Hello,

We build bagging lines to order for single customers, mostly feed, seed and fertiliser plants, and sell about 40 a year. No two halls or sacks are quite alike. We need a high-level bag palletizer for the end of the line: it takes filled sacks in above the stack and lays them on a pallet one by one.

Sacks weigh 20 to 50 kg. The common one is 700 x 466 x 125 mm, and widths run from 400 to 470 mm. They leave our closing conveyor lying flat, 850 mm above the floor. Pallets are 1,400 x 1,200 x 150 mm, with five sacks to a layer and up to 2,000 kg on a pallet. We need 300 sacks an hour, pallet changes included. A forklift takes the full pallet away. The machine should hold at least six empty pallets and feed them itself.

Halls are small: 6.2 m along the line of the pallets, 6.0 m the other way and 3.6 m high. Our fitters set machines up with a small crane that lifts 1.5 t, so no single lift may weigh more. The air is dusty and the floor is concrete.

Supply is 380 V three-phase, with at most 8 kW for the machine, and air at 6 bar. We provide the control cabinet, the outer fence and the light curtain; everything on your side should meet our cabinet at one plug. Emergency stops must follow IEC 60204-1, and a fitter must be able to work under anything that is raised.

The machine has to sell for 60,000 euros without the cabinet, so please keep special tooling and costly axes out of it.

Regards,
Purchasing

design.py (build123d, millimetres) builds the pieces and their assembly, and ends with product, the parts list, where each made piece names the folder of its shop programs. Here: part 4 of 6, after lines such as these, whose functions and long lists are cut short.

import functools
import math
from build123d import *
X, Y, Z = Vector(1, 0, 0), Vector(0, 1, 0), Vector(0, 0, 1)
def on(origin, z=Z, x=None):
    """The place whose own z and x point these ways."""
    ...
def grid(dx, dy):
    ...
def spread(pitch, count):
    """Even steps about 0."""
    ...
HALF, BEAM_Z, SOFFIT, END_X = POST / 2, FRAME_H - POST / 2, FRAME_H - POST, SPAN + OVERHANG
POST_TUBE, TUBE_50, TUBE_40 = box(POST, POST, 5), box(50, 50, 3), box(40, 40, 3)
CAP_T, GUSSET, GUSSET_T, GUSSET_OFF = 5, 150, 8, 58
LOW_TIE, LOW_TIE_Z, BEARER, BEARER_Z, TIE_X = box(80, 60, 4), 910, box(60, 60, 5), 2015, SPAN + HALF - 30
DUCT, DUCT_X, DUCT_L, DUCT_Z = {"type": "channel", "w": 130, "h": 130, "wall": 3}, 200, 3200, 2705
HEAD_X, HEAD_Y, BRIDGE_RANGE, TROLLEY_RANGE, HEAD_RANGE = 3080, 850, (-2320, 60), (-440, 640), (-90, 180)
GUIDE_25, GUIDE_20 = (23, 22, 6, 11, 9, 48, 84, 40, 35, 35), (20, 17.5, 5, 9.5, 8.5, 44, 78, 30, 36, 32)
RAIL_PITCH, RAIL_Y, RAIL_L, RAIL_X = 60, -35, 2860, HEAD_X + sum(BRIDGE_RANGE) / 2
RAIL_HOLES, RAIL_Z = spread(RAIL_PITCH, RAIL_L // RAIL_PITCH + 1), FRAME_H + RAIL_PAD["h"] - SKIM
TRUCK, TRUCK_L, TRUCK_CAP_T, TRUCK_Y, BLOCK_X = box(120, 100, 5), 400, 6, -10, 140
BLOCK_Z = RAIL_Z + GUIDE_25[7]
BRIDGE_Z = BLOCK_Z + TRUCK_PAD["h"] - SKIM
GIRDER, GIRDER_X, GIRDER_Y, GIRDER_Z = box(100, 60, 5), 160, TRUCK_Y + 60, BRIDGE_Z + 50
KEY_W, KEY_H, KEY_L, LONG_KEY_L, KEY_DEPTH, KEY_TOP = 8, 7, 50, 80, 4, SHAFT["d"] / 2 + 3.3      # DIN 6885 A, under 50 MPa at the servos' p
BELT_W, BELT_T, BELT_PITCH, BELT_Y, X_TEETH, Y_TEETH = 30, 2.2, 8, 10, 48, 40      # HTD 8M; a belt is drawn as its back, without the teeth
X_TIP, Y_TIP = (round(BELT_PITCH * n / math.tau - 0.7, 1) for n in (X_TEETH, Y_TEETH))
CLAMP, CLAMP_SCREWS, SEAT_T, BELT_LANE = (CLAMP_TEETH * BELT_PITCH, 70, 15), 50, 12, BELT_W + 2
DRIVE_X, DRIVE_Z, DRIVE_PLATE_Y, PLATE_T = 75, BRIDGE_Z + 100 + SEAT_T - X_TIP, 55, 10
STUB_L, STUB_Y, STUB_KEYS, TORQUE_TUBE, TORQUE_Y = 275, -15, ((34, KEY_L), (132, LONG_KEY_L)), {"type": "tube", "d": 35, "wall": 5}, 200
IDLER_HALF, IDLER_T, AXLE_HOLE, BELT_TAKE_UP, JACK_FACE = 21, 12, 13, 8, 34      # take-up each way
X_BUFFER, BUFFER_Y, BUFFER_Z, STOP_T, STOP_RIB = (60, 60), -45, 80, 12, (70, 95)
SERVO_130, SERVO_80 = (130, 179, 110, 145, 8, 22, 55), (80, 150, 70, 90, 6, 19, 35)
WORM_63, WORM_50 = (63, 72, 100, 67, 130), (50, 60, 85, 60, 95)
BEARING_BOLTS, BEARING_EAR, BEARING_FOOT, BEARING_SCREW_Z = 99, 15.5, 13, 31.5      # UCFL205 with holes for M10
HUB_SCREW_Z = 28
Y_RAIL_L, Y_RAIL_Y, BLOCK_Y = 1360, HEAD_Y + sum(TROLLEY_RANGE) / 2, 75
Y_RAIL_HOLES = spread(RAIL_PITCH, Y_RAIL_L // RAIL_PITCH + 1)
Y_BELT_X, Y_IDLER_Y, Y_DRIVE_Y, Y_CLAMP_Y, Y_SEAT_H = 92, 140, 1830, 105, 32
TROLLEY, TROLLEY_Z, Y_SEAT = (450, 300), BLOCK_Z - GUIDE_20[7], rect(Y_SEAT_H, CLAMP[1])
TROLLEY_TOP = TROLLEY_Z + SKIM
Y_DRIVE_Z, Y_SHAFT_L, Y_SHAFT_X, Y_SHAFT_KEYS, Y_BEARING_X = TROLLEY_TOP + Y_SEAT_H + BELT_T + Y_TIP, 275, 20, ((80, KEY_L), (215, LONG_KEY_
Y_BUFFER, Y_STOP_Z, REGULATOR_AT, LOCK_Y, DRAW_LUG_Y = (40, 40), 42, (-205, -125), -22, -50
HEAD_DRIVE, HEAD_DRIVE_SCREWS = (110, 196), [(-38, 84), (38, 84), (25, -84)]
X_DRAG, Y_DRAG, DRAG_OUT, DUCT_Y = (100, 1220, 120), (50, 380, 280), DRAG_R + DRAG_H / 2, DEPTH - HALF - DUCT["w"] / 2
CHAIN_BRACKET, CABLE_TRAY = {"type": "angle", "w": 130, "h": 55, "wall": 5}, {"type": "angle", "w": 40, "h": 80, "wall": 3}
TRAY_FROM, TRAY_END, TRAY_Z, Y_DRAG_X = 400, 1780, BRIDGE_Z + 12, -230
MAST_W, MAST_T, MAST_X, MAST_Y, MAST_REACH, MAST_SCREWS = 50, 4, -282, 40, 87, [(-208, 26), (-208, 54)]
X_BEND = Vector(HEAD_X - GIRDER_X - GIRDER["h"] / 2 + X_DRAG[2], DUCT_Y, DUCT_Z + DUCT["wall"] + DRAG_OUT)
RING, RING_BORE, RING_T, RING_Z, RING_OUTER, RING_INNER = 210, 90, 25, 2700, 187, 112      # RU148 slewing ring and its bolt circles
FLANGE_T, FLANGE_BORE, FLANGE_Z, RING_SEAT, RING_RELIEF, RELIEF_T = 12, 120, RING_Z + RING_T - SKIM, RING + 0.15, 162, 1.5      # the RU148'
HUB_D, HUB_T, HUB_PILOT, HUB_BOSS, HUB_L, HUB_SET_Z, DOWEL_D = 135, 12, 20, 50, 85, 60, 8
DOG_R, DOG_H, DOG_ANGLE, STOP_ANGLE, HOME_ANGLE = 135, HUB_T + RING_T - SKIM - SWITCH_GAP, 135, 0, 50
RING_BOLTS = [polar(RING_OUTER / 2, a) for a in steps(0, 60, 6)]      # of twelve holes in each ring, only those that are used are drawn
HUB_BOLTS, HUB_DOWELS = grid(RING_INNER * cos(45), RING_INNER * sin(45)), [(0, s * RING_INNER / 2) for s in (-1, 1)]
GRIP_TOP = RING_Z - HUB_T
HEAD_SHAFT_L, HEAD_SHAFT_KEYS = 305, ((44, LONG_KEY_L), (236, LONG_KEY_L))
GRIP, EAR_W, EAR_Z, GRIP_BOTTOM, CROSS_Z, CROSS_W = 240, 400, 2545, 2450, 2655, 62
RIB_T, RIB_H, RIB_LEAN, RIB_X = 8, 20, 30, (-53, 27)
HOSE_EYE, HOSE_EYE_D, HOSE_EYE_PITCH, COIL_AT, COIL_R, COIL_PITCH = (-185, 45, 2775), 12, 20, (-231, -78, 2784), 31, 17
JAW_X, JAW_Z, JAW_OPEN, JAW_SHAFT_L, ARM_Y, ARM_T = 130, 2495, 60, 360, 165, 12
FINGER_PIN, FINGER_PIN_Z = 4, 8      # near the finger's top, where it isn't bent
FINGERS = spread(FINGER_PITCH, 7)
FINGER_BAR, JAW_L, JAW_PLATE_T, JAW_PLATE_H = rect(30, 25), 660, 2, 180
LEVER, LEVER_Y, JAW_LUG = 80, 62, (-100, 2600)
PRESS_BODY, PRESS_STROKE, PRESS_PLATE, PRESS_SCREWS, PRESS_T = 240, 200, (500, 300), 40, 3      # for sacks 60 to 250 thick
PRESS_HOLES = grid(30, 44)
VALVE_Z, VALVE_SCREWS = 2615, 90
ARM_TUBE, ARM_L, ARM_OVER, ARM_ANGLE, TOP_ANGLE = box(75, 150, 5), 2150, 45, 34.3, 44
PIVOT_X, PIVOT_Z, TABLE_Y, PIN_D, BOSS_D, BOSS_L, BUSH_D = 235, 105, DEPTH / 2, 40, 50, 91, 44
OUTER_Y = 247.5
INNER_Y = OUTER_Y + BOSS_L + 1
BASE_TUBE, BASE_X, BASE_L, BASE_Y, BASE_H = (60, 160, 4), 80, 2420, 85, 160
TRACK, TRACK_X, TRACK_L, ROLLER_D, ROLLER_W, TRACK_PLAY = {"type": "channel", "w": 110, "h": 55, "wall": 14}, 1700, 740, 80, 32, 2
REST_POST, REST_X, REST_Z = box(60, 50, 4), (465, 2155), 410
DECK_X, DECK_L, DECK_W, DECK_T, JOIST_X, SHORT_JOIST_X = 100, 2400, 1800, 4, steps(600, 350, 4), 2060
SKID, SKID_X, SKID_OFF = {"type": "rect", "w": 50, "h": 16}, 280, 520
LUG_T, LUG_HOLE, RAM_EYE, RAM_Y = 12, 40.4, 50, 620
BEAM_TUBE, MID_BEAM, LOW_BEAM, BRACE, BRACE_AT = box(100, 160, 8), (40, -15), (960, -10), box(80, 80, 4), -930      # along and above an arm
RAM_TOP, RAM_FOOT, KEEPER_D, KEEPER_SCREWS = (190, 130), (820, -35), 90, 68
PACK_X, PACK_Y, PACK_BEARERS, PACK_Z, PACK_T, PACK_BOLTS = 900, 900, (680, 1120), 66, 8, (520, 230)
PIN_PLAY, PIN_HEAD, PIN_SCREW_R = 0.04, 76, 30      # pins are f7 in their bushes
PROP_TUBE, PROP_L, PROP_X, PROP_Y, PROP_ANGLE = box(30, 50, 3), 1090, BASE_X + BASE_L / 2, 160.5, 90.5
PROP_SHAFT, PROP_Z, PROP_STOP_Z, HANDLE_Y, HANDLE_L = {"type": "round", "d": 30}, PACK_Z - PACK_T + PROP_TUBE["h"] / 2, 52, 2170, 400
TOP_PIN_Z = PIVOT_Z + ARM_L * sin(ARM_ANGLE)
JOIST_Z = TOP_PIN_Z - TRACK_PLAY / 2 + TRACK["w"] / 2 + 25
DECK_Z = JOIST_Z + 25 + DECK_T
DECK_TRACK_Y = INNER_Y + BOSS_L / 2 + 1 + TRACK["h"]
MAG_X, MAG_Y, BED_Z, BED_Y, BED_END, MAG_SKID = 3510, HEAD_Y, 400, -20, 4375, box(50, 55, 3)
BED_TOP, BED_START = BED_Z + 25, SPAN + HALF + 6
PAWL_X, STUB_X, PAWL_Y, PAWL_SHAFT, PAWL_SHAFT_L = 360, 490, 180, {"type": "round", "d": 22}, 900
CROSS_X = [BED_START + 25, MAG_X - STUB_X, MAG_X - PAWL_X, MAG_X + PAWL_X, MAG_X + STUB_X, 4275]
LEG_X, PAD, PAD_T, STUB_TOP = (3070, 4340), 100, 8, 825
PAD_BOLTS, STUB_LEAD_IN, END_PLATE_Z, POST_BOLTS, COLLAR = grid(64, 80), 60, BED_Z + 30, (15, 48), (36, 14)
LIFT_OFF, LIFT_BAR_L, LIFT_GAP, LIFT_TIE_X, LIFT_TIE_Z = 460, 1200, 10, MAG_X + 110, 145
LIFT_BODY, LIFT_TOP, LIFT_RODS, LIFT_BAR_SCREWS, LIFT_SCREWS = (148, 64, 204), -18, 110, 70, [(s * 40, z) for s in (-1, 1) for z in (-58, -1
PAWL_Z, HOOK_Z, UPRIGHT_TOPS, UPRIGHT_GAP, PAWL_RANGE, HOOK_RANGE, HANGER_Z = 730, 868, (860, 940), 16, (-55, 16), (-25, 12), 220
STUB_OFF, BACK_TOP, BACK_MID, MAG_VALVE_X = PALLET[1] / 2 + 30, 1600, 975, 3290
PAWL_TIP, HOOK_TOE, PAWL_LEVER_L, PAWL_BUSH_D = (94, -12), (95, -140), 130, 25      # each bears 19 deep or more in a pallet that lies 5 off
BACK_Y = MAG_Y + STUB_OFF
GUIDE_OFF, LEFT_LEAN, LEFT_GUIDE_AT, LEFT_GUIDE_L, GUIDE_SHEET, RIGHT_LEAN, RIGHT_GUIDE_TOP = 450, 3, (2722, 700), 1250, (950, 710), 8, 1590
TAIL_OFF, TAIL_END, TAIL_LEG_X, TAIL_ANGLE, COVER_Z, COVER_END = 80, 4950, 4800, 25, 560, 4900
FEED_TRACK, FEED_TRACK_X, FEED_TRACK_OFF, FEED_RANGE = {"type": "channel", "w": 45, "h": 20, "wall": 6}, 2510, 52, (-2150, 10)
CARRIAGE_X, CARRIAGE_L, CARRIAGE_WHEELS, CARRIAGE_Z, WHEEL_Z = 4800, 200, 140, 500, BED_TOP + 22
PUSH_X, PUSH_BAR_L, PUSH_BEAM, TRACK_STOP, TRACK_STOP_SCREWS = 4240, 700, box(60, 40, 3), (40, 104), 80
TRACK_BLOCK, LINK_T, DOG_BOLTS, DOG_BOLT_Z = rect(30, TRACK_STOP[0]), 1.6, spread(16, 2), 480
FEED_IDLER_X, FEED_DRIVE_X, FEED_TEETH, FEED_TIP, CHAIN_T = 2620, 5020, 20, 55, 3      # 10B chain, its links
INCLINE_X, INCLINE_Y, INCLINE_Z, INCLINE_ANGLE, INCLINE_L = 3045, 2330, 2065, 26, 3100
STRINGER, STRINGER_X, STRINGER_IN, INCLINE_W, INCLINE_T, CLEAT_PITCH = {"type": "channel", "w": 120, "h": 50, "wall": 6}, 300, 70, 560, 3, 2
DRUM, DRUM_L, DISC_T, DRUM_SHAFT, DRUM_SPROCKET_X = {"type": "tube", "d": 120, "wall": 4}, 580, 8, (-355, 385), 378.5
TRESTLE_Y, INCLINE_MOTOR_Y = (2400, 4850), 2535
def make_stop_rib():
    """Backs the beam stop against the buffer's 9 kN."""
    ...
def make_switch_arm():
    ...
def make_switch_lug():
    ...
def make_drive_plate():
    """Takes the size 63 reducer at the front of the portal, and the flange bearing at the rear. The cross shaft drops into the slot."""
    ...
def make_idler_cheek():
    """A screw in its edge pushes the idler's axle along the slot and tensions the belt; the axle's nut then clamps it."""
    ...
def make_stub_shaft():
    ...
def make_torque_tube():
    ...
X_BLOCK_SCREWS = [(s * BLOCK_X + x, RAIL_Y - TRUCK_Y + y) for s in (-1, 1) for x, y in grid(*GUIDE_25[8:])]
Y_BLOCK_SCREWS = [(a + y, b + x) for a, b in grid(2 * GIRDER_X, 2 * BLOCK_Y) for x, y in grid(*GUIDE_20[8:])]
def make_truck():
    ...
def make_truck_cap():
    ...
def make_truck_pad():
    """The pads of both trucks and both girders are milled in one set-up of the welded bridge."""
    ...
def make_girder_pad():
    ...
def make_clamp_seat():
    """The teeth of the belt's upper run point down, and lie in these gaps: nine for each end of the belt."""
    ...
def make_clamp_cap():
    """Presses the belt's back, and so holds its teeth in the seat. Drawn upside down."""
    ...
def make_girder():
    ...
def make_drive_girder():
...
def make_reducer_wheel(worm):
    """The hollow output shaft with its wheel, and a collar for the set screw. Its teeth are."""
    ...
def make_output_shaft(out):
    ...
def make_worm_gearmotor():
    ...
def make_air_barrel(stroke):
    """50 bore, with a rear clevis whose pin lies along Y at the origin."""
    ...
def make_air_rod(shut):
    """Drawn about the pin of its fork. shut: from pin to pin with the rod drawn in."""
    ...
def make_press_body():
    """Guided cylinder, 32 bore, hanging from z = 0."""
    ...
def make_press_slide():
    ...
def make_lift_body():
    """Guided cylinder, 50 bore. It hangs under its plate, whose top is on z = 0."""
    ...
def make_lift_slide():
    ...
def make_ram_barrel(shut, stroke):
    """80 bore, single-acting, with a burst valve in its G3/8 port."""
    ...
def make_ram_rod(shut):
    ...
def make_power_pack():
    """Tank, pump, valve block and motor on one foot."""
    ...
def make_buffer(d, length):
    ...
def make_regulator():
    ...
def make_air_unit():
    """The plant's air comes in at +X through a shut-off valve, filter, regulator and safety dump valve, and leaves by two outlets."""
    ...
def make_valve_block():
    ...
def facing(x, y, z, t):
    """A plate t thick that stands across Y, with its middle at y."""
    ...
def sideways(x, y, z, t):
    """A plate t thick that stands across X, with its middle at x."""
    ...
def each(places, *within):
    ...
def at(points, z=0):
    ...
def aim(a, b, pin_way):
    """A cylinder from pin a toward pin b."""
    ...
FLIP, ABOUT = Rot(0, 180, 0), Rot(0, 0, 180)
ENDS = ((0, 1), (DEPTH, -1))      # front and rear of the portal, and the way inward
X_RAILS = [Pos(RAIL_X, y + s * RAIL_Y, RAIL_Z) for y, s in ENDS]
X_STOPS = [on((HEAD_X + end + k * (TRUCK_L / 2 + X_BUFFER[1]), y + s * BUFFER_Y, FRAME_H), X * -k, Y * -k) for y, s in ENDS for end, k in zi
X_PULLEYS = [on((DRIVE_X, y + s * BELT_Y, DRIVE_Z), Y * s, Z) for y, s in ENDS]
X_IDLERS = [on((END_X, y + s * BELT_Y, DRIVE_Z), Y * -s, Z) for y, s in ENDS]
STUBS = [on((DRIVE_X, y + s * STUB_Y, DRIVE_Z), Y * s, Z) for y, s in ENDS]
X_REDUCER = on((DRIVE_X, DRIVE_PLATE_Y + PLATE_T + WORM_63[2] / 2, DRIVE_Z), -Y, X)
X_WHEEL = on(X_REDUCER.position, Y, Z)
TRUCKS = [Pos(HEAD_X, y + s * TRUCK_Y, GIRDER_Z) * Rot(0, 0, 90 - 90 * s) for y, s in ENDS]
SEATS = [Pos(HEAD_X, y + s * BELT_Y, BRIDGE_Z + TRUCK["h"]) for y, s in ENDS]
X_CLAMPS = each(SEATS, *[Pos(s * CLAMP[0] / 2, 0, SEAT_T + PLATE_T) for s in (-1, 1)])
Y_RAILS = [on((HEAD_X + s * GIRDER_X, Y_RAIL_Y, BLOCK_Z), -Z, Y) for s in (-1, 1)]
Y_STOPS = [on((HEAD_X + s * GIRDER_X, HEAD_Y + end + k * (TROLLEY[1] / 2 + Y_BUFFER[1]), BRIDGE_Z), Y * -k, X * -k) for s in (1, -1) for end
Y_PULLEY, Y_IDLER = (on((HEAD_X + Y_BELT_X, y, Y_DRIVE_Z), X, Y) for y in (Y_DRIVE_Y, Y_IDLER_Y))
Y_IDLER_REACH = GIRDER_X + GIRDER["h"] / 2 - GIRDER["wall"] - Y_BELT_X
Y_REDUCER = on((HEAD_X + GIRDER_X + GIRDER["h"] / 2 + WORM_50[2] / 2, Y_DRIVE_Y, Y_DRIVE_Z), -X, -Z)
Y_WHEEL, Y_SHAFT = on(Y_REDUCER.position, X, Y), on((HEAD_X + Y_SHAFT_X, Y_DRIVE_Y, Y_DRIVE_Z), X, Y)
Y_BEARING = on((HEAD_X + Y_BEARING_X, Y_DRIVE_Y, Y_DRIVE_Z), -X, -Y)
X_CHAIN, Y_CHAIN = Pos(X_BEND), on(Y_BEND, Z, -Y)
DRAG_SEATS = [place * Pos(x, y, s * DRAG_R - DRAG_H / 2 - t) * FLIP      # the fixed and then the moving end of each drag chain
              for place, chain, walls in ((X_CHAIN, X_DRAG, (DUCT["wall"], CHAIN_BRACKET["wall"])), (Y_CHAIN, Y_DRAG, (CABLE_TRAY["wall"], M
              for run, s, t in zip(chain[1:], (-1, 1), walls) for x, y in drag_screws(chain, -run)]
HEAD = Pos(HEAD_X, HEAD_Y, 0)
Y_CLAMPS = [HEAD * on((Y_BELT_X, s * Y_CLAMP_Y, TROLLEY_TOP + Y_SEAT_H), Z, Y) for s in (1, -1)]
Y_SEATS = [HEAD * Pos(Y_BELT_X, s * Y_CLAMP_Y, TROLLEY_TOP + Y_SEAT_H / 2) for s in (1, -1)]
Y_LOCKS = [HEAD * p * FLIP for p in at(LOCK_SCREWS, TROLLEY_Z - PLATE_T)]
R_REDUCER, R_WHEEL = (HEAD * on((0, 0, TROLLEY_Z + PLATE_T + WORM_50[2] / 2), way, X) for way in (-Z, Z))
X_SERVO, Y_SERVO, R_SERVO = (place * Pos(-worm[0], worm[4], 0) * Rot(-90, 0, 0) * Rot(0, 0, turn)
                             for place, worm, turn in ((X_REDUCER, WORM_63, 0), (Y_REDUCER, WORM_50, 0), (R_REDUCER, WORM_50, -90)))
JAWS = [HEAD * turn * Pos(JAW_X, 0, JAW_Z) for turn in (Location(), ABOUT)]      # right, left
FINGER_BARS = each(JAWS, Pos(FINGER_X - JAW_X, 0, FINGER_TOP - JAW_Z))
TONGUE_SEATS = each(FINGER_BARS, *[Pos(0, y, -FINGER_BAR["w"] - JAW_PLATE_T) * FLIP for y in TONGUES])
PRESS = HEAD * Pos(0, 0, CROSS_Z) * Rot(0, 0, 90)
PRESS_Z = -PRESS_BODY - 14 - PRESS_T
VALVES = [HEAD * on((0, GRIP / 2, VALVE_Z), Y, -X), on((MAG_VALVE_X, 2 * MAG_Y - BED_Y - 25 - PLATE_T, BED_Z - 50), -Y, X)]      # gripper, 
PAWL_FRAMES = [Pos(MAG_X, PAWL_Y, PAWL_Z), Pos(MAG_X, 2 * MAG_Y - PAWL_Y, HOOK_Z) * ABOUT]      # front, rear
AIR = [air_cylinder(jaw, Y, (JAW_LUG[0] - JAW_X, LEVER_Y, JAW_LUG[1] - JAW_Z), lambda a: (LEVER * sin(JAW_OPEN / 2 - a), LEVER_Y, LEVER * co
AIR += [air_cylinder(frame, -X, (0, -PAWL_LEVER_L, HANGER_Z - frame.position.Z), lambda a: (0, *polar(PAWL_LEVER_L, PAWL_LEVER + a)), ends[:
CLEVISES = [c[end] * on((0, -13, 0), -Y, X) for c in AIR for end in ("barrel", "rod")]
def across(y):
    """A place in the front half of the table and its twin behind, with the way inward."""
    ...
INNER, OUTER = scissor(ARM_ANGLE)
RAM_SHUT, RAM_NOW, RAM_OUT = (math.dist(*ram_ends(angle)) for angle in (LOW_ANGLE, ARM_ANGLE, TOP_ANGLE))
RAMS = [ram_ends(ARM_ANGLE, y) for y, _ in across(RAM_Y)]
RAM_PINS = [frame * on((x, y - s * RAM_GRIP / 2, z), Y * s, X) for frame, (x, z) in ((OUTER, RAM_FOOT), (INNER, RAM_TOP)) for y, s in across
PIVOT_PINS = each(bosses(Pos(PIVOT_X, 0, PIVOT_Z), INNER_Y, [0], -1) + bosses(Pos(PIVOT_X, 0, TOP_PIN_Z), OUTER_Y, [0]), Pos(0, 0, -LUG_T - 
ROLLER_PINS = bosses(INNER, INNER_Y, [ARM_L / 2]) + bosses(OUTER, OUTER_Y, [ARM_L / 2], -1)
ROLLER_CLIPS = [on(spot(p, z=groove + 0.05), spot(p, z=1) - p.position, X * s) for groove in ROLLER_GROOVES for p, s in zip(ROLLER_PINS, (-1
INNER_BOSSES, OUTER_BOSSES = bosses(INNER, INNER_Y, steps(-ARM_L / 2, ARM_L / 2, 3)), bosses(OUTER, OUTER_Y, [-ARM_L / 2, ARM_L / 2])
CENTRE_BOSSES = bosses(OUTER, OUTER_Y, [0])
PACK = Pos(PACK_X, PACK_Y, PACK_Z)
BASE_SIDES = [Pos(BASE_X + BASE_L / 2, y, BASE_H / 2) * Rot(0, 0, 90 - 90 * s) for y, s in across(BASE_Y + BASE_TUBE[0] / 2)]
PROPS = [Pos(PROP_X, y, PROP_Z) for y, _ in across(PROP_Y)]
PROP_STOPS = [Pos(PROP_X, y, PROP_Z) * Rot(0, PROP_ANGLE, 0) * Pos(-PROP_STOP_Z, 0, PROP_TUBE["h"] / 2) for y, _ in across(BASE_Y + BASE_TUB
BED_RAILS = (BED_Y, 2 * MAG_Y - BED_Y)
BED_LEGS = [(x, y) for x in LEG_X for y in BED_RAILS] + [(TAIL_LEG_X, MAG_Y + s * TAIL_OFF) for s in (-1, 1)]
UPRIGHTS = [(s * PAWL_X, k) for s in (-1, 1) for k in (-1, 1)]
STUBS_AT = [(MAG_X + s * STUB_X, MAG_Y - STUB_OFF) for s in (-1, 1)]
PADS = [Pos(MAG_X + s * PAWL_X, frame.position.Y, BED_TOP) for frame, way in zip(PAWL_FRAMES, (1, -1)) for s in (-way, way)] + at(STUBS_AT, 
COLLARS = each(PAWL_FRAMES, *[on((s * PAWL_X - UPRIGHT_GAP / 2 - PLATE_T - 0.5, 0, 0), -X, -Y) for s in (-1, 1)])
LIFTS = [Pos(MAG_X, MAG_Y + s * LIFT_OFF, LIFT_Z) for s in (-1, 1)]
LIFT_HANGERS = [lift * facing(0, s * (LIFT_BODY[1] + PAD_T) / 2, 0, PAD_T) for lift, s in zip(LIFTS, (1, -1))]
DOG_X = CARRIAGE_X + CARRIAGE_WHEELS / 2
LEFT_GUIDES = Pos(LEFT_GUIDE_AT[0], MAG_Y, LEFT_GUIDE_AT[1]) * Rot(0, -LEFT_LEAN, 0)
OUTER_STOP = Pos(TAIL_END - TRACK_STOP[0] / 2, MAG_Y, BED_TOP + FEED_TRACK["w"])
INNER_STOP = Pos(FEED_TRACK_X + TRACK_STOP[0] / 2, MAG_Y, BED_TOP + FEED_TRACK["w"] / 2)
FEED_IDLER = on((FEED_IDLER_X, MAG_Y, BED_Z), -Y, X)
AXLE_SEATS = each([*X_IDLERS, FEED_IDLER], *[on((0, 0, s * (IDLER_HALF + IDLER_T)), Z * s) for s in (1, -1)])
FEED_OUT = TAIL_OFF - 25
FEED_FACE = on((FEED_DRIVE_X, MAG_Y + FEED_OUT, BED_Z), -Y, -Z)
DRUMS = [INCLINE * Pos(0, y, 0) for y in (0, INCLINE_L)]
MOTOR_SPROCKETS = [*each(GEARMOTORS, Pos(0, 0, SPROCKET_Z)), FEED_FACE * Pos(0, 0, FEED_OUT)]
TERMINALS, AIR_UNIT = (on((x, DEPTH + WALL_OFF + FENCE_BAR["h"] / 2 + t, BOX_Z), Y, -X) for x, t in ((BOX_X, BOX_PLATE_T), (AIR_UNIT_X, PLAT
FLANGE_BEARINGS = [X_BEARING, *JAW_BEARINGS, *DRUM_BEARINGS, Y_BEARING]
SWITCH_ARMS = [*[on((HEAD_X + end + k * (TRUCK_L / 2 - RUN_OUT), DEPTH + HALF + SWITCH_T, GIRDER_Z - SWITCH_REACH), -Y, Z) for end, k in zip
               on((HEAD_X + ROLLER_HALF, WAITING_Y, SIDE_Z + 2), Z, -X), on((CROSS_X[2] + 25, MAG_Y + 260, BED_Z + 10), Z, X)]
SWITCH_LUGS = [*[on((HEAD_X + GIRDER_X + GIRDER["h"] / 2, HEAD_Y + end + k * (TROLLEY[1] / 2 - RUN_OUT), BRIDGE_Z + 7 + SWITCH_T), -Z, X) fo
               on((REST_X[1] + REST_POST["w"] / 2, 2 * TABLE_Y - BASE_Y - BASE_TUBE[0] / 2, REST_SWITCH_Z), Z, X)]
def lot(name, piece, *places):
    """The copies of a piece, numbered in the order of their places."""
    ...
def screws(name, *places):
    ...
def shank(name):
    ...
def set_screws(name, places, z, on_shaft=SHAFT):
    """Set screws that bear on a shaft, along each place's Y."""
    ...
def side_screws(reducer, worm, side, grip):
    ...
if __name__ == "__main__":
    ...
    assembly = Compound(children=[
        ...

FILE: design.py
        *lot("Stop rib", make_stop_rib(), *each(X_STOPS, on((-PLATE_T / 2, 0, -STOP_T), X, -Z))),  # Stop rib
        *lot("Bridge buffer", make_buffer(*X_BUFFER), *each(X_STOPS, Pos(0, BUFFER_Z, 0))),  # Bridge buffer
        *lot("Switch arm", make_switch_arm(), *SWITCH_ARMS),  # Switch arm
        *lot("Drive plate", make_drive_plate(), *[facing(DRIVE_X, y + s * (DRIVE_PLATE_Y + PLATE_T / 2), DRIVE_Z, PLATE_T) for y, s in ENDS]),  # Drive plate
        *lot("Idler cheek", make_idler_cheek(), *[facing(END_X, y + s * BELT_Y + k * (IDLER_HALF + IDLER_T / 2), DRIVE_Z, IDLER_T) for y, s in ENDS for k in (-1, 1)]),  # Idler cheek
        *screws("Belt jack screw", *[on((END_X - 6 - shank("Belt jack screw"), y + s * BELT_Y + k * (IDLER_HALF + IDLER_T / 2), DRIVE_Z), -X) for y, s in ENDS for k in (-1, 1)]),  # Belt jack screw
        *lot("X rail", make_rail(GUIDE_25, RAIL_L, RAIL_HOLES), *X_RAILS),  # X rail
        *screws("X rail screw", *each(X_RAILS, *[Pos(x, 0, GUIDE_25[1] - GUIDE_25[4]) for x in RAIL_HOLES])),  # X rail screw
        *lot("X block", make_guide_block(GUIDE_25), *each(X_RAILS, *[Pos(HEAD_X - RAIL_X + s * BLOCK_X, 0, 0) for s in (-1, 1)])),  # X block
        *lot("X reducer", make_reducer(WORM_63, SERVO_130), X_REDUCER),  # X reducer
        *lot("X reducer worm", make_reducer_worm(WORM_63, SERVO_130), X_SERVO),  # X reducer worm
        *lot("X reducer wheel", make_reducer_wheel(WORM_63), X_WHEEL),  # X reducer wheel
        *lot("X servo", make_servo(SERVO_130), X_SERVO),  # X servo
        *lot("X servo rotor", make_servo_rotor(SERVO_130), X_SERVO),  # X servo rotor
        *screws("X servo screw", *each([X_SERVO], *at(servo_screws(SERVO_130), 12))),  # X servo screw
        *lot("Stub shaft", make_stub_shaft(), *STUBS),  # Stub shaft
        *lot("Torque tube", make_torque_tube(), Pos(DRIVE_X, TORQUE_Y, DRIVE_Z)),  # Torque tube
        *lot("X pulley", make_pulley(X_TEETH, X_TIP), *X_PULLEYS),  # X pulley
        *lot("X idler", make_pulley(X_TEETH, X_TIP, idler=True), *X_IDLERS),  # X idler
        *lot("X idler sleeve", make_idler_sleeve(), *X_IDLERS),  # X idler sleeve
        *lot("X belt", make_belt(END_X - DRIVE_X, X_TIP), *[on(p.position, -Y, X) for p in X_PULLEYS]),  # X belt
        *lot("Truck", make_truck(), *TRUCKS),  # Truck
        *lot("Truck cap", make_truck_cap(), *each(TRUCKS, *[on((s * (TRUCK_L / 2 - TRUCK_CAP_T), 0, 0), X * s, Y) for s in (-1, 1)])),  # Truck cap
        *lot("Truck pad", make_truck_pad(), *[on((HEAD_X, y + s * RAIL_Y, BLOCK_Z), -Z, X) for y, s in ENDS]),  # Truck pad
        *lot("Clamp seat", make_clamp_seat(), *SEATS),  # Clamp seat
        *lot("Girder", make_girder(), Pos(HEAD_X - GIRDER_X, 0, GIRDER_Z)),  # Girder
        *lot("Drive girder", make_drive_girder(), Pos(HEAD_X + GIRDER_X, 0, GIRDER_Z)),  # Drive girder
        *lot("Girder pad", make_girder_pad(), *Y_RAILS),  # Girder pad
        *lot("Bearing plate", make_bearing_plate(), on(Y_BEARING.position, X, Y)),  # Bearing plate
        *lot("Chain bracket", make_chain_bracket(), Pos(X_BEND.X - X_DRAG[2], DUCT_Y - DUCT["w"] / 2, BRIDGE_Z - CHAIN_BRACKET["h"])),  # Chain bracket
        *lot("Cable tray", make_cable_tray(), Pos(HEAD_X - GIRDER_X - GIRDER["h"] / 2, TRAY_END, TRAY_Z) * ABOUT),  # Cable tray
        *lot("X drag chain", make_drag_chain(X_DRAG, Keep.BOTTOM), X_CHAIN),  # X drag chain
        *lot("X drag chain loop", make_drag_chain(X_DRAG, Keep.TOP), X_CHAIN),  # X drag chain loop
        *lot("Y drag chain", make_drag_chain(Y_DRAG, Keep.BOTTOM), Y_CHAIN),  # Y drag chain
        *lot("Y drag chain loop", make_drag_chain(Y_DRAG, Keep.TOP), Y_CHAIN),  # Y drag chain loop
        *screws("Drag chain screw", *DRAG_SEATS),  # Drag chain screw
        *lot("Girder stop", make_girder_stop(), *each(Y_STOPS, Pos(0, 0, -STOP_T))),  # Girder stop
        *lot("Switch lug", make_switch_lug(), *SWITCH_LUGS),  # Switch lug
        *screws("X block screw", *each(TRUCKS, *at(X_BLOCK_SCREWS, TRUCK["wall"] - TRUCK["h"] / 2))),  # X block screw
        *lot("Clamp cap", make_clamp_cap(), *each(X_CLAMPS, FLIP)),  # Clamp cap
        *lot("Belt clamp", make_belt_clamp(), *Y_CLAMPS),  # Belt clamp
        *screws("X clamp screw", *each(X_CLAMPS, *[Pos(0, s * CLAMP_SCREWS / 2, 0) for s in (-1, 1)])),  # X clamp screw
        *screws("Y clamp screw", *each(Y_CLAMPS, *[Pos(0, s * CLAMP_SCREWS / 2, CLAMP[2]) for s in (-1, 1)])),  # Y clamp screw
        *lot("Buffer", make_buffer(*Y_BUFFER), *each(Y_STOPS, Pos(0, Y_STOP_Z, 0))),  # Buffer
        *lot("Y rail", make_rail(GUIDE_20, Y_RAIL_L, Y_RAIL_HOLES), *Y_RAILS),  # Y rail
        *screws("Y rail screw", *each(Y_RAILS, *[Pos(x, 0, GUIDE_20[1] - GUIDE_20[4]) for x in Y_RAIL_HOLES])),  # Y rail screw
        *lot("Y block", make_guide_block(GUIDE_20), *each(Y_RAILS, *[Pos(HEAD_Y - Y_RAIL_Y + s * BLOCK_Y, 0, 0) for s in (-1, 1)])),  # Y block
        *lot("Y reducer", make_reducer(WORM_50, SERVO_80), Y_REDUCER),  # Y reducer
        *lot("Y reducer worm", make_reducer_worm(WORM_50, SERVO_80), Y_SERVO),  # Y reducer worm
        *lot("Y reducer wheel", make_reducer_wheel(WORM_50), Y_WHEEL),  # Y reducer wheel
        *screws("Y reducer screw", *side_screws(Y_REDUCER, WORM_50, 1, GIRDER["wall"])),  # Y reducer screw
        *lot("Servo", make_servo(SERVO_80), Y_SERVO, R_SERVO),  # Servo
        *lot("Servo rotor", make_servo_rotor(SERVO_80), Y_SERVO, R_SERVO),  # Servo rotor
        *screws("Servo screw", *each([Y_SERVO, R_SERVO], *at(servo_screws(SERVO_80), 12))),  # Servo screw
        *lot("Trolley shaft", make_trolley_shaft(), Y_SHAFT),  # Trolley shaft
        *lot("Y pulley", make_pulley(Y_TEETH, Y_TIP), Y_PULLEY),  # Y pulley
        *lot("Y idler", make_pulley(Y_TEETH, Y_TIP, idler=True), Y_IDLER),  # Y idler
        *lot("Y idler sleeve", make_idler_sleeve(Y_IDLER_REACH), Y_IDLER),  # Y idler sleeve
        *screws("Y idler axle", Y_IDLER * Pos(0, 0, Y_IDLER_REACH + GIRDER["wall"])),  # Y idler axle
        *lot("Y belt", make_belt(Y_DRIVE_Y - Y_IDLER_Y, Y_TIP), Y_IDLER),  # Y belt
        *lot("Trolley plate", make_trolley_plate(), HEAD * Pos(0, 0, TROLLEY_Z - PLATE_T)),  # Trolley plate

        *lot("Chain mast", make_chain_mast(), HEAD * on((MAST_X, MAST_Y, TROLLEY_Z - PLATE_T - MAST_T), X, Y)),  # Chain mast
        *screws("Mast screw", *[HEAD * p * FLIP for p in at(MAST_SCREWS, TROLLEY_Z - PLATE_T - MAST_T)]),  # Mast screw
        *screws("Y block screw", *[HEAD * p * FLIP for p in at(Y_BLOCK_SCREWS, TROLLEY_Z - PLATE_T)]),  # Y block screw
        *lot("Trolley seat", make_trolley_seat(), Y_SEATS[0]),  # Trolley seat
        *lot("Tension seat", make_tension_seat(), Y_SEATS[1]),  # Tension seat
        *screws("Seat lock washer", *Y_LOCKS),  # Seat lock washer
        *screws("Seat lock screw", *each(Y_LOCKS, Pos(0, 0, WASHERS[8][2]))),  # Seat lock screw
        *lot("Draw lug", make_draw_lug(), HEAD * facing(Y_BELT_X, DRAW_LUG_Y, TROLLEY_TOP + Y_SEAT_H / 2, PLATE_T)),  # Draw lug
        *screws("Draw screw", HEAD * on((Y_BELT_X, DRAW_LUG_Y + PLATE_T / 2, TROLLEY_TOP + Y_SEAT_H / 2), Y)),  # Draw screw
        *lot("Head drive plate", make_head_drive_plate(), HEAD * Pos(0, 0, TROLLEY_Z)),  # Head drive plate
        *screws("Head drive screw", *each([HEAD], *at(HEAD_DRIVE_SCREWS, TROLLEY_Z + PLATE_T))),  # Head drive screw
        *lot("Head dog", make_head_dog(), *[HEAD * Rot(0, 0, a) * facing(DOG_R, 0, z, LUG_T) for a, z in ((DOG_ANGLE, GRIP_TOP + DOG_H / 2), (STOP_ANGLE, FLANGE_Z - DOG_H / 2))]),  # Head dog
        *lot("Column", make_column(), HEAD * Pos(0, 0, FLANGE_Z + FLANGE_T)),  # Column
        *lot("Column flange", make_column_flange(), HEAD * Pos(0, 0, FLANGE_Z)),  # Column flange
        *lot("Air regulator", make_regulator(), HEAD * Pos(*REGULATOR_AT, TROLLEY_Z - PLATE_T)),  # Air regulator
        *lot("Head reducer", make_reducer(WORM_50, SERVO_80), R_REDUCER),  # Head reducer
        *lot("Head reducer worm", make_reducer_worm(WORM_50, SERVO_80), R_SERVO),  # Head reducer worm
        *lot("Head reducer wheel", make_reducer_wheel(WORM_50), R_WHEEL),  # Head reducer wheel
        *screws("Reducer screw", *side_screws(X_REDUCER, WORM_63, 1, PLATE_T), *side_screws(R_REDUCER, WORM_50, 1, PLATE_T), *side_screws(FEED_FACE * Pos(0, 0, -WORM_50[2] / 2), WORM_50, 1, PLATE_T)),  # Reducer screw
        *set_screws("Reducer set screw", [X_WHEEL, Y_WHEEL, R_WHEEL], [worm[2] / 2 + 8 for worm in (WORM_63, WORM_50, WORM_50)]),  # Reducer set screw
        *set_screws("Pulley set screw", [*X_PULLEYS, Y_PULLEY], [HUB_SCREW_Z] * 3),  # Pulley set screw
        *lot("Slewing outer ring", make_slewing_outer(), HEAD * Pos(0, 0, RING_Z)),  # Slewing outer ring
        *lot("Slewing inner ring", make_slewing_inner(), HEAD * Pos(0, 0, RING_Z)),  # Slewing inner ring
        *screws("Ring screw", *[HEAD * p * FLIP for p in at(RING_BOLTS, RING_Z + 9)]),  # Ring screw
        *lot("Head hub", make_head_hub(), HEAD * Pos(0, 0, GRIP_TOP)),  # Head hub
        *set_screws("Hub set screw", [HEAD], [GRIP_TOP + HUB_SET_Z]),  # Hub set screw
        *lot("Dowel", make_dowel(), *each([HEAD], *at(HUB_DOWELS, GRIP_TOP - PLATE_T))),  # Dowel
        *lot("Head shaft", make_head_shaft(), HEAD * Pos(0, 0, GRIP_TOP)),  # Head shaft
        *lot("Key", make_key(KEY_L), *each(STUBS, Pos(0, 0, STUB_KEYS[0][0])), Y_SHAFT * Pos(0, 0, Y_SHAFT_KEYS[0][0])),  # Key
        *lot("Long key", make_key(LONG_KEY_L), STUBS[0] * Pos(0, 0, STUB_KEYS[1][0]), Y_SHAFT * Pos(0, 0, Y_SHAFT_KEYS[1][0]), *[HEAD * Pos(0, 0, GRIP_TOP + z) for z, _ in HEAD_SHAFT_KEYS]),  # Long key
        *lot("Gripper top", make_gripper_top(), HEAD * Pos(0, 0, GRIP_TOP - PLATE_T)),  # Gripper top
        *screws("Hub screw", *[HEAD * p * FLIP for p in at(HUB_BOLTS, GRIP_TOP - PLATE_T)]),  # Hub screw
        *lot("Gripper end", make_gripper_end(), *[HEAD * facing(0, s * (GRIP - PLATE_T) / 2, JAW_Z, PLATE_T) for s in (-1, 1)]),  # Gripper end
        *lot("Gripper ledge", make_gripper_ledge(), *[HEAD * Pos(0, s * (GRIP + RIB_H) / 2, EAR_Z - RIB_T) for s in (-1, 1)]),  # Gripper ledge
        *lot("Gripper rib", make_gripper_rib(), *[HEAD * Pos(x, -(GRIP + RIB_H) / 2, (EAR_Z + GRIP_TOP - PLATE_T) / 2) * Rot(0, 90 - RIB_LEAN, 0) * Pos(0, 0, -RIB_T / 2) for x in RIB_X]),  # Gripper rib
        *lot("Hose arm", make_hose_arm(), HEAD * facing(0, HOSE_EYE[1], GRIP_TOP - PLATE_T, RIB_T)),  # Hose arm
        *lot("Grommet", make_grommet(), *[HEAD * Pos(HOSE_EYE) * on((0, 0, -k * HOSE_EYE_PITCH), Y) for k in (0, 1)]),  # Grommet
        *lot("Press bridge", make_press_bridge(), PRESS),  # Press bridge
        *lot("Cylinder lug", make_cylinder_lug(), *each(JAWS, facing(JAW_LUG[0] - JAW_X, LEVER_Y, JAW_LUG[1] - JAW_Z, ARM_T))),  # Cylinder lug
        *lot("Press cylinder", make_press_body(), PRESS),  # Press cylinder
        *lot("Press slide", make_press_slide(), PRESS),  # Press slide
        *screws("Press screw", *[PRESS * Pos(0, s * PRESS_SCREWS / 2, PLATE_T) for s in (-1, 1)]),  # Press screw
        *lot("Press plate", make_press_plate(), PRESS * Pos(0, 0, PRESS_Z)),  # Press plate
        *screws("Press plate screw", *[PRESS * p * FLIP for p in at(PRESS_HOLES, PRESS_Z)]),  # Press plate screw
        *lot("Valve block", make_valve_block(), *VALVES),  # Valve block
        *lot("Air unit", make_air_unit(), AIR_UNIT),  # Air unit
        *screws("Valve screw", *each([*VALVES, AIR_UNIT], *[Pos(s * VALVE_SCREWS / 2, 0, 20) for s in (-1, 1)])),  # Valve screw
        *lot("Bearing housing", make_bearing_housing(), *FLANGE_BEARINGS),  # Bearing housing
        *lot("Bearing insert", make_bearing_insert(), *FLANGE_BEARINGS),  # Bearing insert
        *screws("Bearing bolt", *each(FLANGE_BEARINGS, *[Pos(s * BEARING_BOLTS / 2, 0, BEARING_FOOT) for s in (-1, 1)])),  # Bearing bolt
        *set_screws("Bearing set screw", FLANGE_BEARINGS, [BEARING_SCREW_Z] * len(FLANGE_BEARINGS)),  # Bearing set screw
        *lot("Jaw shaft", make_jaw_shaft(), *JAWS),  # Jaw shaft
        *lot("Jaw arm", make_jaw_arm(), *each(JAWS, *[facing(0, s * ARM_Y, 0, ARM_T) for s in (-1, 1)])),  # Jaw arm
        *lot("Jaw lever", make_jaw_lever(), *each(JAWS, facing(0, LEVER_Y, 0, ARM_T))),  # Jaw lever
        *lot("Finger bar", make_finger_bar(), *each(FINGER_BARS, Pos(0, 0, -FINGER_BAR["w"] / 2))),  # Finger bar
        *lot("Jaw plate", make_jaw_plate(), *each(FINGER_BARS, Pos(0, 0, -FINGER_BAR["w"]) * FLIP)),  # Jaw plate
        *screws("Jaw plate washer", *TONGUE_SEATS),  # Jaw plate washer
        *screws("Jaw plate screw", *each(TONGUE_SEATS, Pos(0, 0, WASHERS[8][2]))),  # Jaw plate screw
        *lot("Finger", make_finger(), *each(FINGER_BARS, *[Pos(0, y, 0) for y in FINGERS])),  # Finger
        *lot("Finger pin", make_spring_pin(FINGER_PIN, 24), *each(FINGER_BARS, *[on((0, y, -FINGER_PIN_Z), X) for y in FINGERS])),  # Finger pin
        *lot("Jaw cylinder", make_air_barrel(AIR[0]["stroke"]), *[c["barrel"] for c in AIR[:2]]),  # Jaw cylinder
        *lot("Jaw cylinder rod", make_air_rod(AIR[0]["shut"]), *[c["rod"] for c in AIR[:2]]),  # Jaw cylinder rod
        *lot("Pawl cylinder", make_air_barrel(AIR[2]["stroke"]), AIR[2]["barrel"]),  # Pawl cylinder
        *lot("Pawl cylinder rod", make_air_rod(AIR[2]["shut"]), AIR[2]["rod"]),  # Pawl cylinder rod
        *lot("Hook cylinder", make_air_barrel(AIR[3]["stroke"]), AIR[3]["barrel"]),  # Hook cylinder
        *lot("Hook cylinder rod", make_air_rod(AIR[3]["shut"]), AIR[3]["rod"]),  # Hook cylinder rod
        *lot("Clevis pin", make_clevis_pin(), *CLEVISES),  # Clevis pin
        *lot("Clevis clip", make_e_clip(), *each(CLEVISES, Pos(0, 0, -27.35))),  # Clevis clip
        *lot("Spring pin", make_spring_pin(), *each(JAWS, Pos(0, -ARM_Y, 0), Pos(0, ARM_Y, 0), on((0, LEVER_Y, 0), X)), *[PAWL_FRAMES[0] * Pos(x, 0, 0) for x in (-PAWL_X, PAWL_X, 0)], *[PAWL_FRAMES[1] * on((x, 0, 0), -Y if x else Z) for x in (-PAWL_X, PAWL_X, 0)], DRUMS[0] * Pos(DRUM_SPROCKET_X - 14, 0, 0)),  # Spring pin
        *lot("Base side", make_base_side(), BASE_SIDES[0]),  # Base side
        *lot("Rear base side", make_rear_base_side(), BASE_SIDES[1]),  # Rear base side
        *lot("Base end", make_base_end(), *[Pos(BASE_X + BASE_L / 2 + s * (BASE_L - BASE_TUBE[0]) / 2, TABLE_Y, BASE_H / 2) * Rot(0, 0, 90 * s) for s in (-1, 1)]),  # Base end
        *lot("Base track", make_base_track(), Pos(0, BASE_Y + BASE_TUBE[0], PIVOT_Z + TRACK_PLAY / 2) * Rot(-90, 0, 0)),  # Base track
        *lot("Rear base track", make_rear_base_track(), Pos(0, 2 * TABLE_Y - BASE_Y - BASE_TUBE[0], PIVOT_Z + TRACK_PLAY / 2) * Rot(90, 0, 0)),  # Rear base track
        *lot("Rest post", make_rest_post(), *[Pos(x, y, BASE_H) for x in REST_X for y, _ in across(BASE_Y + BASE_TUBE[0] / 2)]),  # Rest post
        *lot("Rest cap", make_rest_cap(), *[Pos(x, y, REST_Z - CAP_T) for x in REST_X for y, _ in across(BASE_Y + BASE_TUBE[0] / 2)]),  # Rest cap
        *lot("Anchor lug", make_anchor_lug(), *[Pos(x, y, 0) * Rot(0, 0, 90 - 90 * s) for x in (REST_X[0], TRACK_X - 100) for y, s in across(BASE_Y + BASE_TUBE[0] + 35)]),  # Anchor lug
        *lot("Pack bearer", make_pack_bearer(), *[Pos(x, BASE_Y + BASE_TUBE[0], PACK_Z - PACK_T - 25) for x in PACK_BEARERS]),  # Pack bearer
        *lot("Pack plate", make_pack_plate(), PACK * Pos(0, 0, -PACK_T)),  # Pack plate
        *lot("Service prop", make_service_prop(), *PROPS),  # Service prop
        *lot("Prop fork", make_prop_fork(), *each(PROPS, facing(-PROP_L, 0, 0, LUG_T))),  # Prop fork
        *lot("Prop shaft", make_prop_shaft(), Pos(PROP_X, 0, PROP_Z)),  # Prop shaft
        *lot("Prop handle", make_prop_handle(), facing(PROP_X, HANDLE_Y, PROP_Z, RIB_T)),  # Prop handle
        *lot("Prop stop", make_prop_stop(), *PROP_STOPS),  # Prop stop
        *lot("Power pack", make_power_pack(), PACK),  # Power pack
        *screws("Pack screw", *each([PACK], *at(grid(*PACK_BOLTS), 8))),  # Pack screw
        *lot("Base lug", make_base_lug(), *[facing(PIVOT_X, y + k * (PIVOT_GRIP - LUG_T) / 2, PIVOT_Z, LUG_T) for y, _ in across(INNER_Y) for k in (-1, 1)]),  # Base lug
        *lot("Scissor arm", make_scissor_arm(), *[frame * Pos(0, v, 0) for frame, y in ((INNER, INNER_Y), (OUTER, OUTER_Y)) for v, _ in across(y)]),  # Scissor arm
        *lot("Arm boss", make_arm_boss(), *INNER_BOSSES, *OUTER_BOSSES),  # Arm boss
        *lot("Centre boss", make_centre_boss(), *CENTRE_BOSSES),  # Centre boss
        *lot("Pivot bush", make_pivot_bush(80), *each(INNER_BOSSES + OUTER_BOSSES + CENTRE_BOSSES, Pos(0, 0, BOSS_L / 2))),  # Pivot bush
        *lot("Middle beam", make_middle_beam(), INNER * Pos(MID_BEAM[0], INNER_Y + ARM_TUBE["w"] / 2, MID_BEAM[1])),  # Middle beam
        *lot("Arm brace", make_arm_brace(), INNER * Pos(BRACE_AT, INNER_Y + ARM_TUBE["w"] / 2, 0)),  # Arm brace
        *lot("Low beam", make_low_beam(), OUTER * Pos(LOW_BEAM[0], OUTER_Y + ARM_TUBE["w"] / 2, LOW_BEAM[1])),  # Low beam
        *lot("Ram top lug", make_ram_top_lug(), *[INNER * facing(RAM_TOP[0], y + k * (RAM_GRIP - LUG_T) / 2, RAM_TOP[1], LUG_T) for y, _ in across(RAM_Y) for k in (-1, 1)]),  # Ram top lug
        *lot("Ram foot lug", make_ram_foot_lug(), *[OUTER * facing(RAM_FOOT[0], y + k * (RAM_GRIP - LUG_T) / 2, RAM_FOOT[1], LUG_T) for y, _ in across(RAM_Y) for k in (-1, 1)]),  # Ram foot lug
        *lot("Ram", make_ram_barrel(RAM_SHUT, RAM_OUT - RAM_SHUT), *[aim(a, b, Y) for a, b in RAMS]),  # Ram
        *lot("Ram rod", make_ram_rod(RAM_SHUT), *[Pos(b - a) * aim(a, b, Y) for a, b in RAMS]),  # Ram rod
        *lot("Ram bush", make_pivot_bush(RAM_EYE), *each(RAM_PINS, Pos(0, 0, RAM_GRIP / 2))),  # Ram bush
        *lot("Ram pin", make_ram_pin(), *RAM_PINS),  # Ram pin
        *lot("Pivot pin", make_pivot_pin(), *PIVOT_PINS),  # Pivot pin
        *screws("Pin screw", *each(PIVOT_PINS + RAM_PINS, Pos(PIN_SCREW_R, 0, -6) * FLIP)),  # Pin screw
        *lot("Circlip", make_circlip(), *each(PIVOT_PINS, Pos(0, 0, PIVOT_GRIP + CLIP_PLAY + 0.05)), *each(RAM_PINS, Pos(0, 0, RAM_GRIP + CLIP_PLAY + 0.05))),  # Circlip
        *lot("Centre pin", make_centre_pin(), *CENTRE_BOSSES),  # Centre pin
        *screws("Keeper screw", *each(CENTRE_BOSSES, *[p * FLIP for p in at(KEEPER_HOLES, -6)])),  # Keeper screw
        *lot("Roller pin", make_roller_pin(), *ROLLER_PINS),  # Roller pin
        *lot("Table roller", make_table_roller(), *each(ROLLER_PINS, Pos(0, 0, ROLLER_SEAT))),  # Table roller
        *lot("Roller bush", make_pivot_bush(ROLLER_W - 2), *each(ROLLER_PINS, Pos(0, 0, ROLLER_SEAT + ROLLER_W / 2))),  # Roller bush
        *lot("Crescent ring", make_crescent_ring(), *ROLLER_CLIPS),  # Crescent ring
        *lot("Deck side", make_deck_side(), *[Pos(DECK_X + DECK_L / 2, TABLE_Y - s * (DECK_W / 2 - 25), JOIST_Z) * Rot(0, 0, 90 - 90 * s) for s in (1, -1)]),  # Deck side
        *lot("Deck end", make_deck_end(), *[Pos(DECK_X + DECK_L / 2 + s * (DECK_L / 2 - 25), TABLE_Y, JOIST_Z) * Rot(0, 0, 90 * s) for s in (-1, 1)]),  # Deck end
        *lot("Joist", make_joist(), *[Pos(x, TABLE_Y - DECK_W / 2 + 50, JOIST_Z) for x in JOIST_X]),  # Joist
        *lot("Short joist", make_short_joist(), Pos(SHORT_JOIST_X, DECK_TRACK_Y - TRACK["h"], JOIST_Z)),  # Short joist
        *lot("Deck track", make_deck_track(), *[Pos(DECK_X, y, TOP_PIN_Z - TRACK_PLAY / 2) * Rot(90 * s, 0, 0) for y, s in across(DECK_TRACK_Y)]),  # Deck track
        *lot("Deck plate", make_deck_plate(), *[Pos(DECK_X + DECK_L / 2, TABLE_Y + s * DECK_W / 4, DECK_Z - DECK_T) for s in (-1, 1)]),  # Deck plate
        *lot("Deck lug", make_deck_lug(), *[facing(PIVOT_X, y + k * (PIVOT_GRIP - LUG_T) / 2, TOP_PIN_Z, LUG_T) for y, _ in across(OUTER_Y) for k in (-1, 1)]),  # Deck lug
        *lot("Deck skid", make_deck_skid(), *[Pos(SKID_X, MAG_Y + s * SKID_OFF, DECK_Z + SKID["h"] / 2) for s in (-1, 1)]),  # Deck skid
        *lot("Leg foot", make_leg_foot(), *at(BED_LEGS), *[Pos(INCLINE_X + s * (STRINGER_X + 25), y, 0) for y in TRESTLE_Y for s in (-1, 1)]),  # Leg foot
        *lot("Bed leg", make_bed_leg(), *at(BED_LEGS, PAD_T)),  # Bed leg
        *lot("Bed rail", make_bed_rail(), *[Pos(BED_START, y, BED_Z) for y in BED_RAILS]),  # Bed rail
        *lot("Rail end plate", make_rail_end_plate(), *[sideways(BED_START - 3, y, END_PLATE_Z, 6) for y in BED_RAILS]),  # Rail end plate
        *screws("Post bolt", *[on((BED_START, BED_Y, END_PLATE_Z + z), X) for z in POST_BOLTS]),  # Post bolt
        *lot("Bed cross", make_bed_cross(), *[Pos(x, BED_Y + 25, BED_Z) for x in CROSS_X]),  # Bed cross
        *lot("Tail rail", make_tail_rail(), *[Pos(CROSS_X[-1] + 25, MAG_Y + s * TAIL_OFF, BED_Z) for s in (-1, 1)]),  # Tail rail
        *lot("Tail cross", make_tail_cross(), Pos(TAIL_LEG_X, MAG_Y - TAIL_OFF + 25, BED_Z)),  # Tail cross
        *lot("Tail brace", make_tail_brace(), *[Pos(LEG_X[1], MAG_Y, BED_Z) * Rot(turn, 0, 0) * Pos(0, BED_Y + 25 - MAG_Y, 0) * Rot(0, 0, -TAIL_ANGLE) for turn in (0, 180)]),  # Tail brace
        *lot("Bed skid", make_bed_skid(), *[Pos(FEED_TRACK_X + 40, MAG_Y + s * SKID_OFF, BED_TOP + MAG_SKID["h"] / 2) for s in (-1, 1)]),  # Bed skid
        *lot("Upright pad", make_upright_pad(), *PADS),  # Upright pad
        *lot("Pad clamp", make_pad_clamp(), *each(PADS, Pos(0, 0, -TUBE_50["h"] - PAD_T))),  # Pad clamp
        *screws("Pad bolt", *each(PADS, *at(PAD_BOLTS, PAD_T))),  # Pad bolt
        *lot("Guide stub", make_guide_stub(), *at(STUBS_AT, BED_TOP + PAD_T)),  # Guide stub
        *lot("Back post", make_back_post(), *[Pos(MAG_X + s * STUB_X, BACK_Y, BED_TOP) for s in (-1, 1)]),  # Back post
        *lot("Back top", make_back_top(), Pos(MAG_X - STUB_X - 25, BACK_Y, BACK_TOP - 25)),  # Back top
        *lot("Back rail", make_back_rail(), Pos(MAG_X - STUB_X + 25, BACK_Y, BACK_MID)),  # Back rail
        *lot("Left guide", make_left_guide(), *[LEFT_GUIDES * Pos(0, s * GUIDE_OFF, 0) for s in (-1, 1)]),  # Left guide
        *lot("Guide lug", make_guide_lug(), *[facing(x, MAG_Y + s * (GUIDE_OFF + 28), z, 6) for x, z in ((TIE_X + 30, LOW_TIE_Z + 80), (TIE_X + 5, BEARER_Z - 70)) for s in (-1, 1)]),  # Guide lug
        *lot("Guide sheet", make_guide_sheet(), LEFT_GUIDES * on((25, 0, 15 + GUIDE_SHEET[1] / 2), X, Y)),  # Guide sheet
        *lot("Right guide", make_right_guide(), *[Pos(CROSS_X[-1] - 10, MAG_Y + s * GUIDE_OFF, BED_TOP) * Rot(0, RIGHT_LEAN, 0) for s in (-1, 1)]),  # Right guide
        *lot("Tail cover", make_tail_cover(), Pos(COVER_X, MAG_Y, COVER_Z)),  # Tail cover
        *lot("Cover post", make_cover_post(), *[Pos(TAIL_LEG_X, MAG_Y + s * TAIL_OFF, BED_TOP) for s in (-1, 1)]),  # Cover post
        *lot("Front upright", make_front_upright(), *[PAWL_FRAMES[0] * sideways(x + k * (UPRIGHT_GAP + PLATE_T) / 2, 0, 0, PLATE_T) for x, k in UPRIGHTS]),  # Front upright
        *lot("Rear upright", make_rear_upright(), *[PAWL_FRAMES[1] * sideways(x + k * (UPRIGHT_GAP + PLATE_T) / 2, 0, 0, PLATE_T) for x, k in UPRIGHTS]),  # Rear upright
        *lot("Pawl bush", make_pawl_bush(), *each(PAWL_FRAMES, *[on((x + k * UPRIGHT_GAP / 2, 0, 0), X * k) for x, k in UPRIGHTS])),  # Pawl bush
        *lot("Pawl shaft", make_pawl_shaft(), PAWL_FRAMES[0]),  # Pawl shaft
        *lot("Hook shaft", make_hook_shaft(), PAWL_FRAMES[1]),  # Hook shaft
        *lot("Collar", make_collar(), *COLLARS),  # Collar
        *set_screws("Collar set screw", COLLARS, [COLLAR[1] / 2] * len(COLLARS), PAWL_SHAFT),  # Collar set screw
        *lot("Pawl", make_pawl(), *[PAWL_FRAMES[0] * sideways(s * PAWL_X, 0, 0, ARM_T) for s in (-1, 1)]),  # Pawl
        *lot("Hook", make_hook(), *[PAWL_FRAMES[1] * sideways(s * PAWL_X, 0, 0, ARM_T) for s in (-1, 1)]),  # Hook
        *lot("Pawl lever", make_pawl_lever(), *each(PAWL_FRAMES, sideways(0, 0, 0, ARM_T))),  # Pawl lever
        *lot("Cylinder hanger", make_cylinder_hanger(), *[frame * sideways(0, -PAWL_LEVER_L, HANGER_Z - frame.position.Z, ARM_T) for frame in PAWL_FRAMES]),  # Cylinder hanger
        *lot("Lift hanger", make_lift_hanger(), *LIFT_HANGERS),  # Lift hanger
        *lot("Lift cylinder", make_lift_body(), *LIFTS),  # Lift cylinder
        *lot("Lift slide", make_lift_slide(), *LIFTS),  # Lift slide
        *screws("Lift screw", *[lift * on((x, s * (LIFT_BODY[1] / 2 + PAD_T), z), Y * s) for lift, s in zip(LIFTS, (1, -1)) for x, z in LIFT_SCREWS]),  # Lift screw
        *lot("Lift bar", make_lift_bar(), *each(LIFTS, Pos(0, 0, TUBE_40["h"] / 2))),  # Lift bar
        *screws("Lift bar screw", *each(LIFTS, *[Pos(x, 0, TUBE_40["wall"]) for x in spread(LIFT_BAR_SCREWS, 2)])),  # Lift bar screw
        *lot("Lift leg", make_lift_leg(), *[Pos(LIFT_TIE_X, lift.position.Y, LIFT_TIE_Z + TUBE_40["h"] / 2) for lift in LIFTS]),  # Lift leg
        *lot("Lift tie", make_lift_tie(), Pos(LIFT_TIE_X, MAG_Y, LIFT_TIE_Z)),  # Lift tie
        *lot("Valve plate", make_valve_plate(), *each([VALVES[1], AIR_UNIT], Pos(0, 15, -PLATE_T))),  # Valve plate
        *lot("Feed track", make_feed_track(), *[Pos(FEED_MID, MAG_Y + s * FEED_TRACK_OFF, BED_TOP + FEED_TRACK["w"] / 2) * Rot(90 * s, 0, 0) for s in (-1, 1)]),  # Feed track

        *lot("Track stop", make_track_stop(), OUTER_STOP),  # Track stop
        *screws("Track stop screw", *[OUTER_STOP * Pos(0, s * TRACK_STOP_SCREWS / 2, 6) for s in (-1, 1)]),  # Track stop screw
        *lot("Track block", make_track_block(), INNER_STOP),  # Track block
        *screws("Track block screw", *[INNER_STOP * on((0, s * FEED_TRACK_OFF, 0), Y * s) for s in (-1, 1)]),  # Track block screw
        *lot("Idler hanger", make_idler_hanger(), *[FEED_IDLER * Pos(0, 0, z) for z in (IDLER_HALF, -IDLER_HALF - IDLER_T)]),  # Idler hanger
        *lot("Feed idler", make_sprocket(FEED_TEETH, FEED_TIP, "bearing"), FEED_IDLER),  # Feed idler
        *lot("Feed idler sleeve", make_idler_sleeve(race=6), FEED_IDLER),  # Feed idler sleeve
        *screws("Axle washer", *AXLE_SEATS),  # Axle washer
        *screws("Idler axle", *each(AXLE_SEATS[::2], Pos(0, 0, WASHERS[12][2]))),  # Idler axle
        *screws("Axle nut", *each(AXLE_SEATS[1::2], Pos(0, 0, WASHERS[12][2])), Y_IDLER * on((0, 0, -IDLER_HALF), -Z)),  # Axle nut
        *lot("Feed motor plate", make_feed_motor_plate(), on(FEED_FACE.position, -Y, X)),  # Feed motor plate
        *lot("Feed gearmotor", make_worm_gearmotor(), FEED_FACE * Pos(0, 0, -WORM_50[2] / 2)),  # Feed gearmotor
        *lot("Feed gearmotor shaft", make_output_shaft(FEED_OUT + 6.5), FEED_FACE),  # Feed gearmotor shaft
        *lot("Feed sprocket", make_sprocket(FEED_TEETH, FEED_TIP, "key"), MOTOR_SPROCKETS[2]),  # Feed sprocket
        *lot("Feed chain", make_chain(FEED_DRIVE_X - FEED_IDLER_X, FEED_TIP), FEED_IDLER),  # Feed chain
        *lot("Carriage side", make_carriage_side(), *[facing(CARRIAGE_X, MAG_Y + s * (PUSH_BEAM["w"] - LUG_T) / 2, WHEEL_Z, LUG_T) for s in (-1, 1)]),  # Carriage side
        *lot("Carriage wheel", make_cam_follower(), *[on((CARRIAGE_X + x, MAG_Y + y, WHEEL_Z), Y * y) for x, y in grid(CARRIAGE_WHEELS, PUSH_BEAM["w"])]),  # Carriage wheel
        *lot("Push beam", make_push_beam(), Pos(PUSH_X + 50, MAG_Y, CARRIAGE_Z + PUSH_BEAM["h"] / 2)),  # Push beam
        *lot("Push bar", make_push_bar(), Pos(PUSH_X + 25, MAG_Y, CARRIAGE_Z + PUSH_BEAM["h"] / 2)),  # Push bar
        *lot("Chain dog", make_chain_dog(), facing(DOG_X, MAG_Y, DOG_BOLT_Z, LUG_T)),  # Chain dog
        *lot("Chain link", make_chain_link(), Pos(DOG_X, MAG_Y, CHAIN_TOP)),  # Chain link
        *screws("Dog bolt", *[on((DOG_X + x, MAG_Y - LUG_T / 2 - LINK_T, DOG_BOLT_Z), -Y) for x in DOG_BOLTS]),  # Dog bolt
        *screws("Dog nut", *[on((DOG_X + x, MAG_Y + LUG_T / 2 + LINK_T, DOG_BOLT_Z), Y) for x in DOG_BOLTS]),  # Dog nut
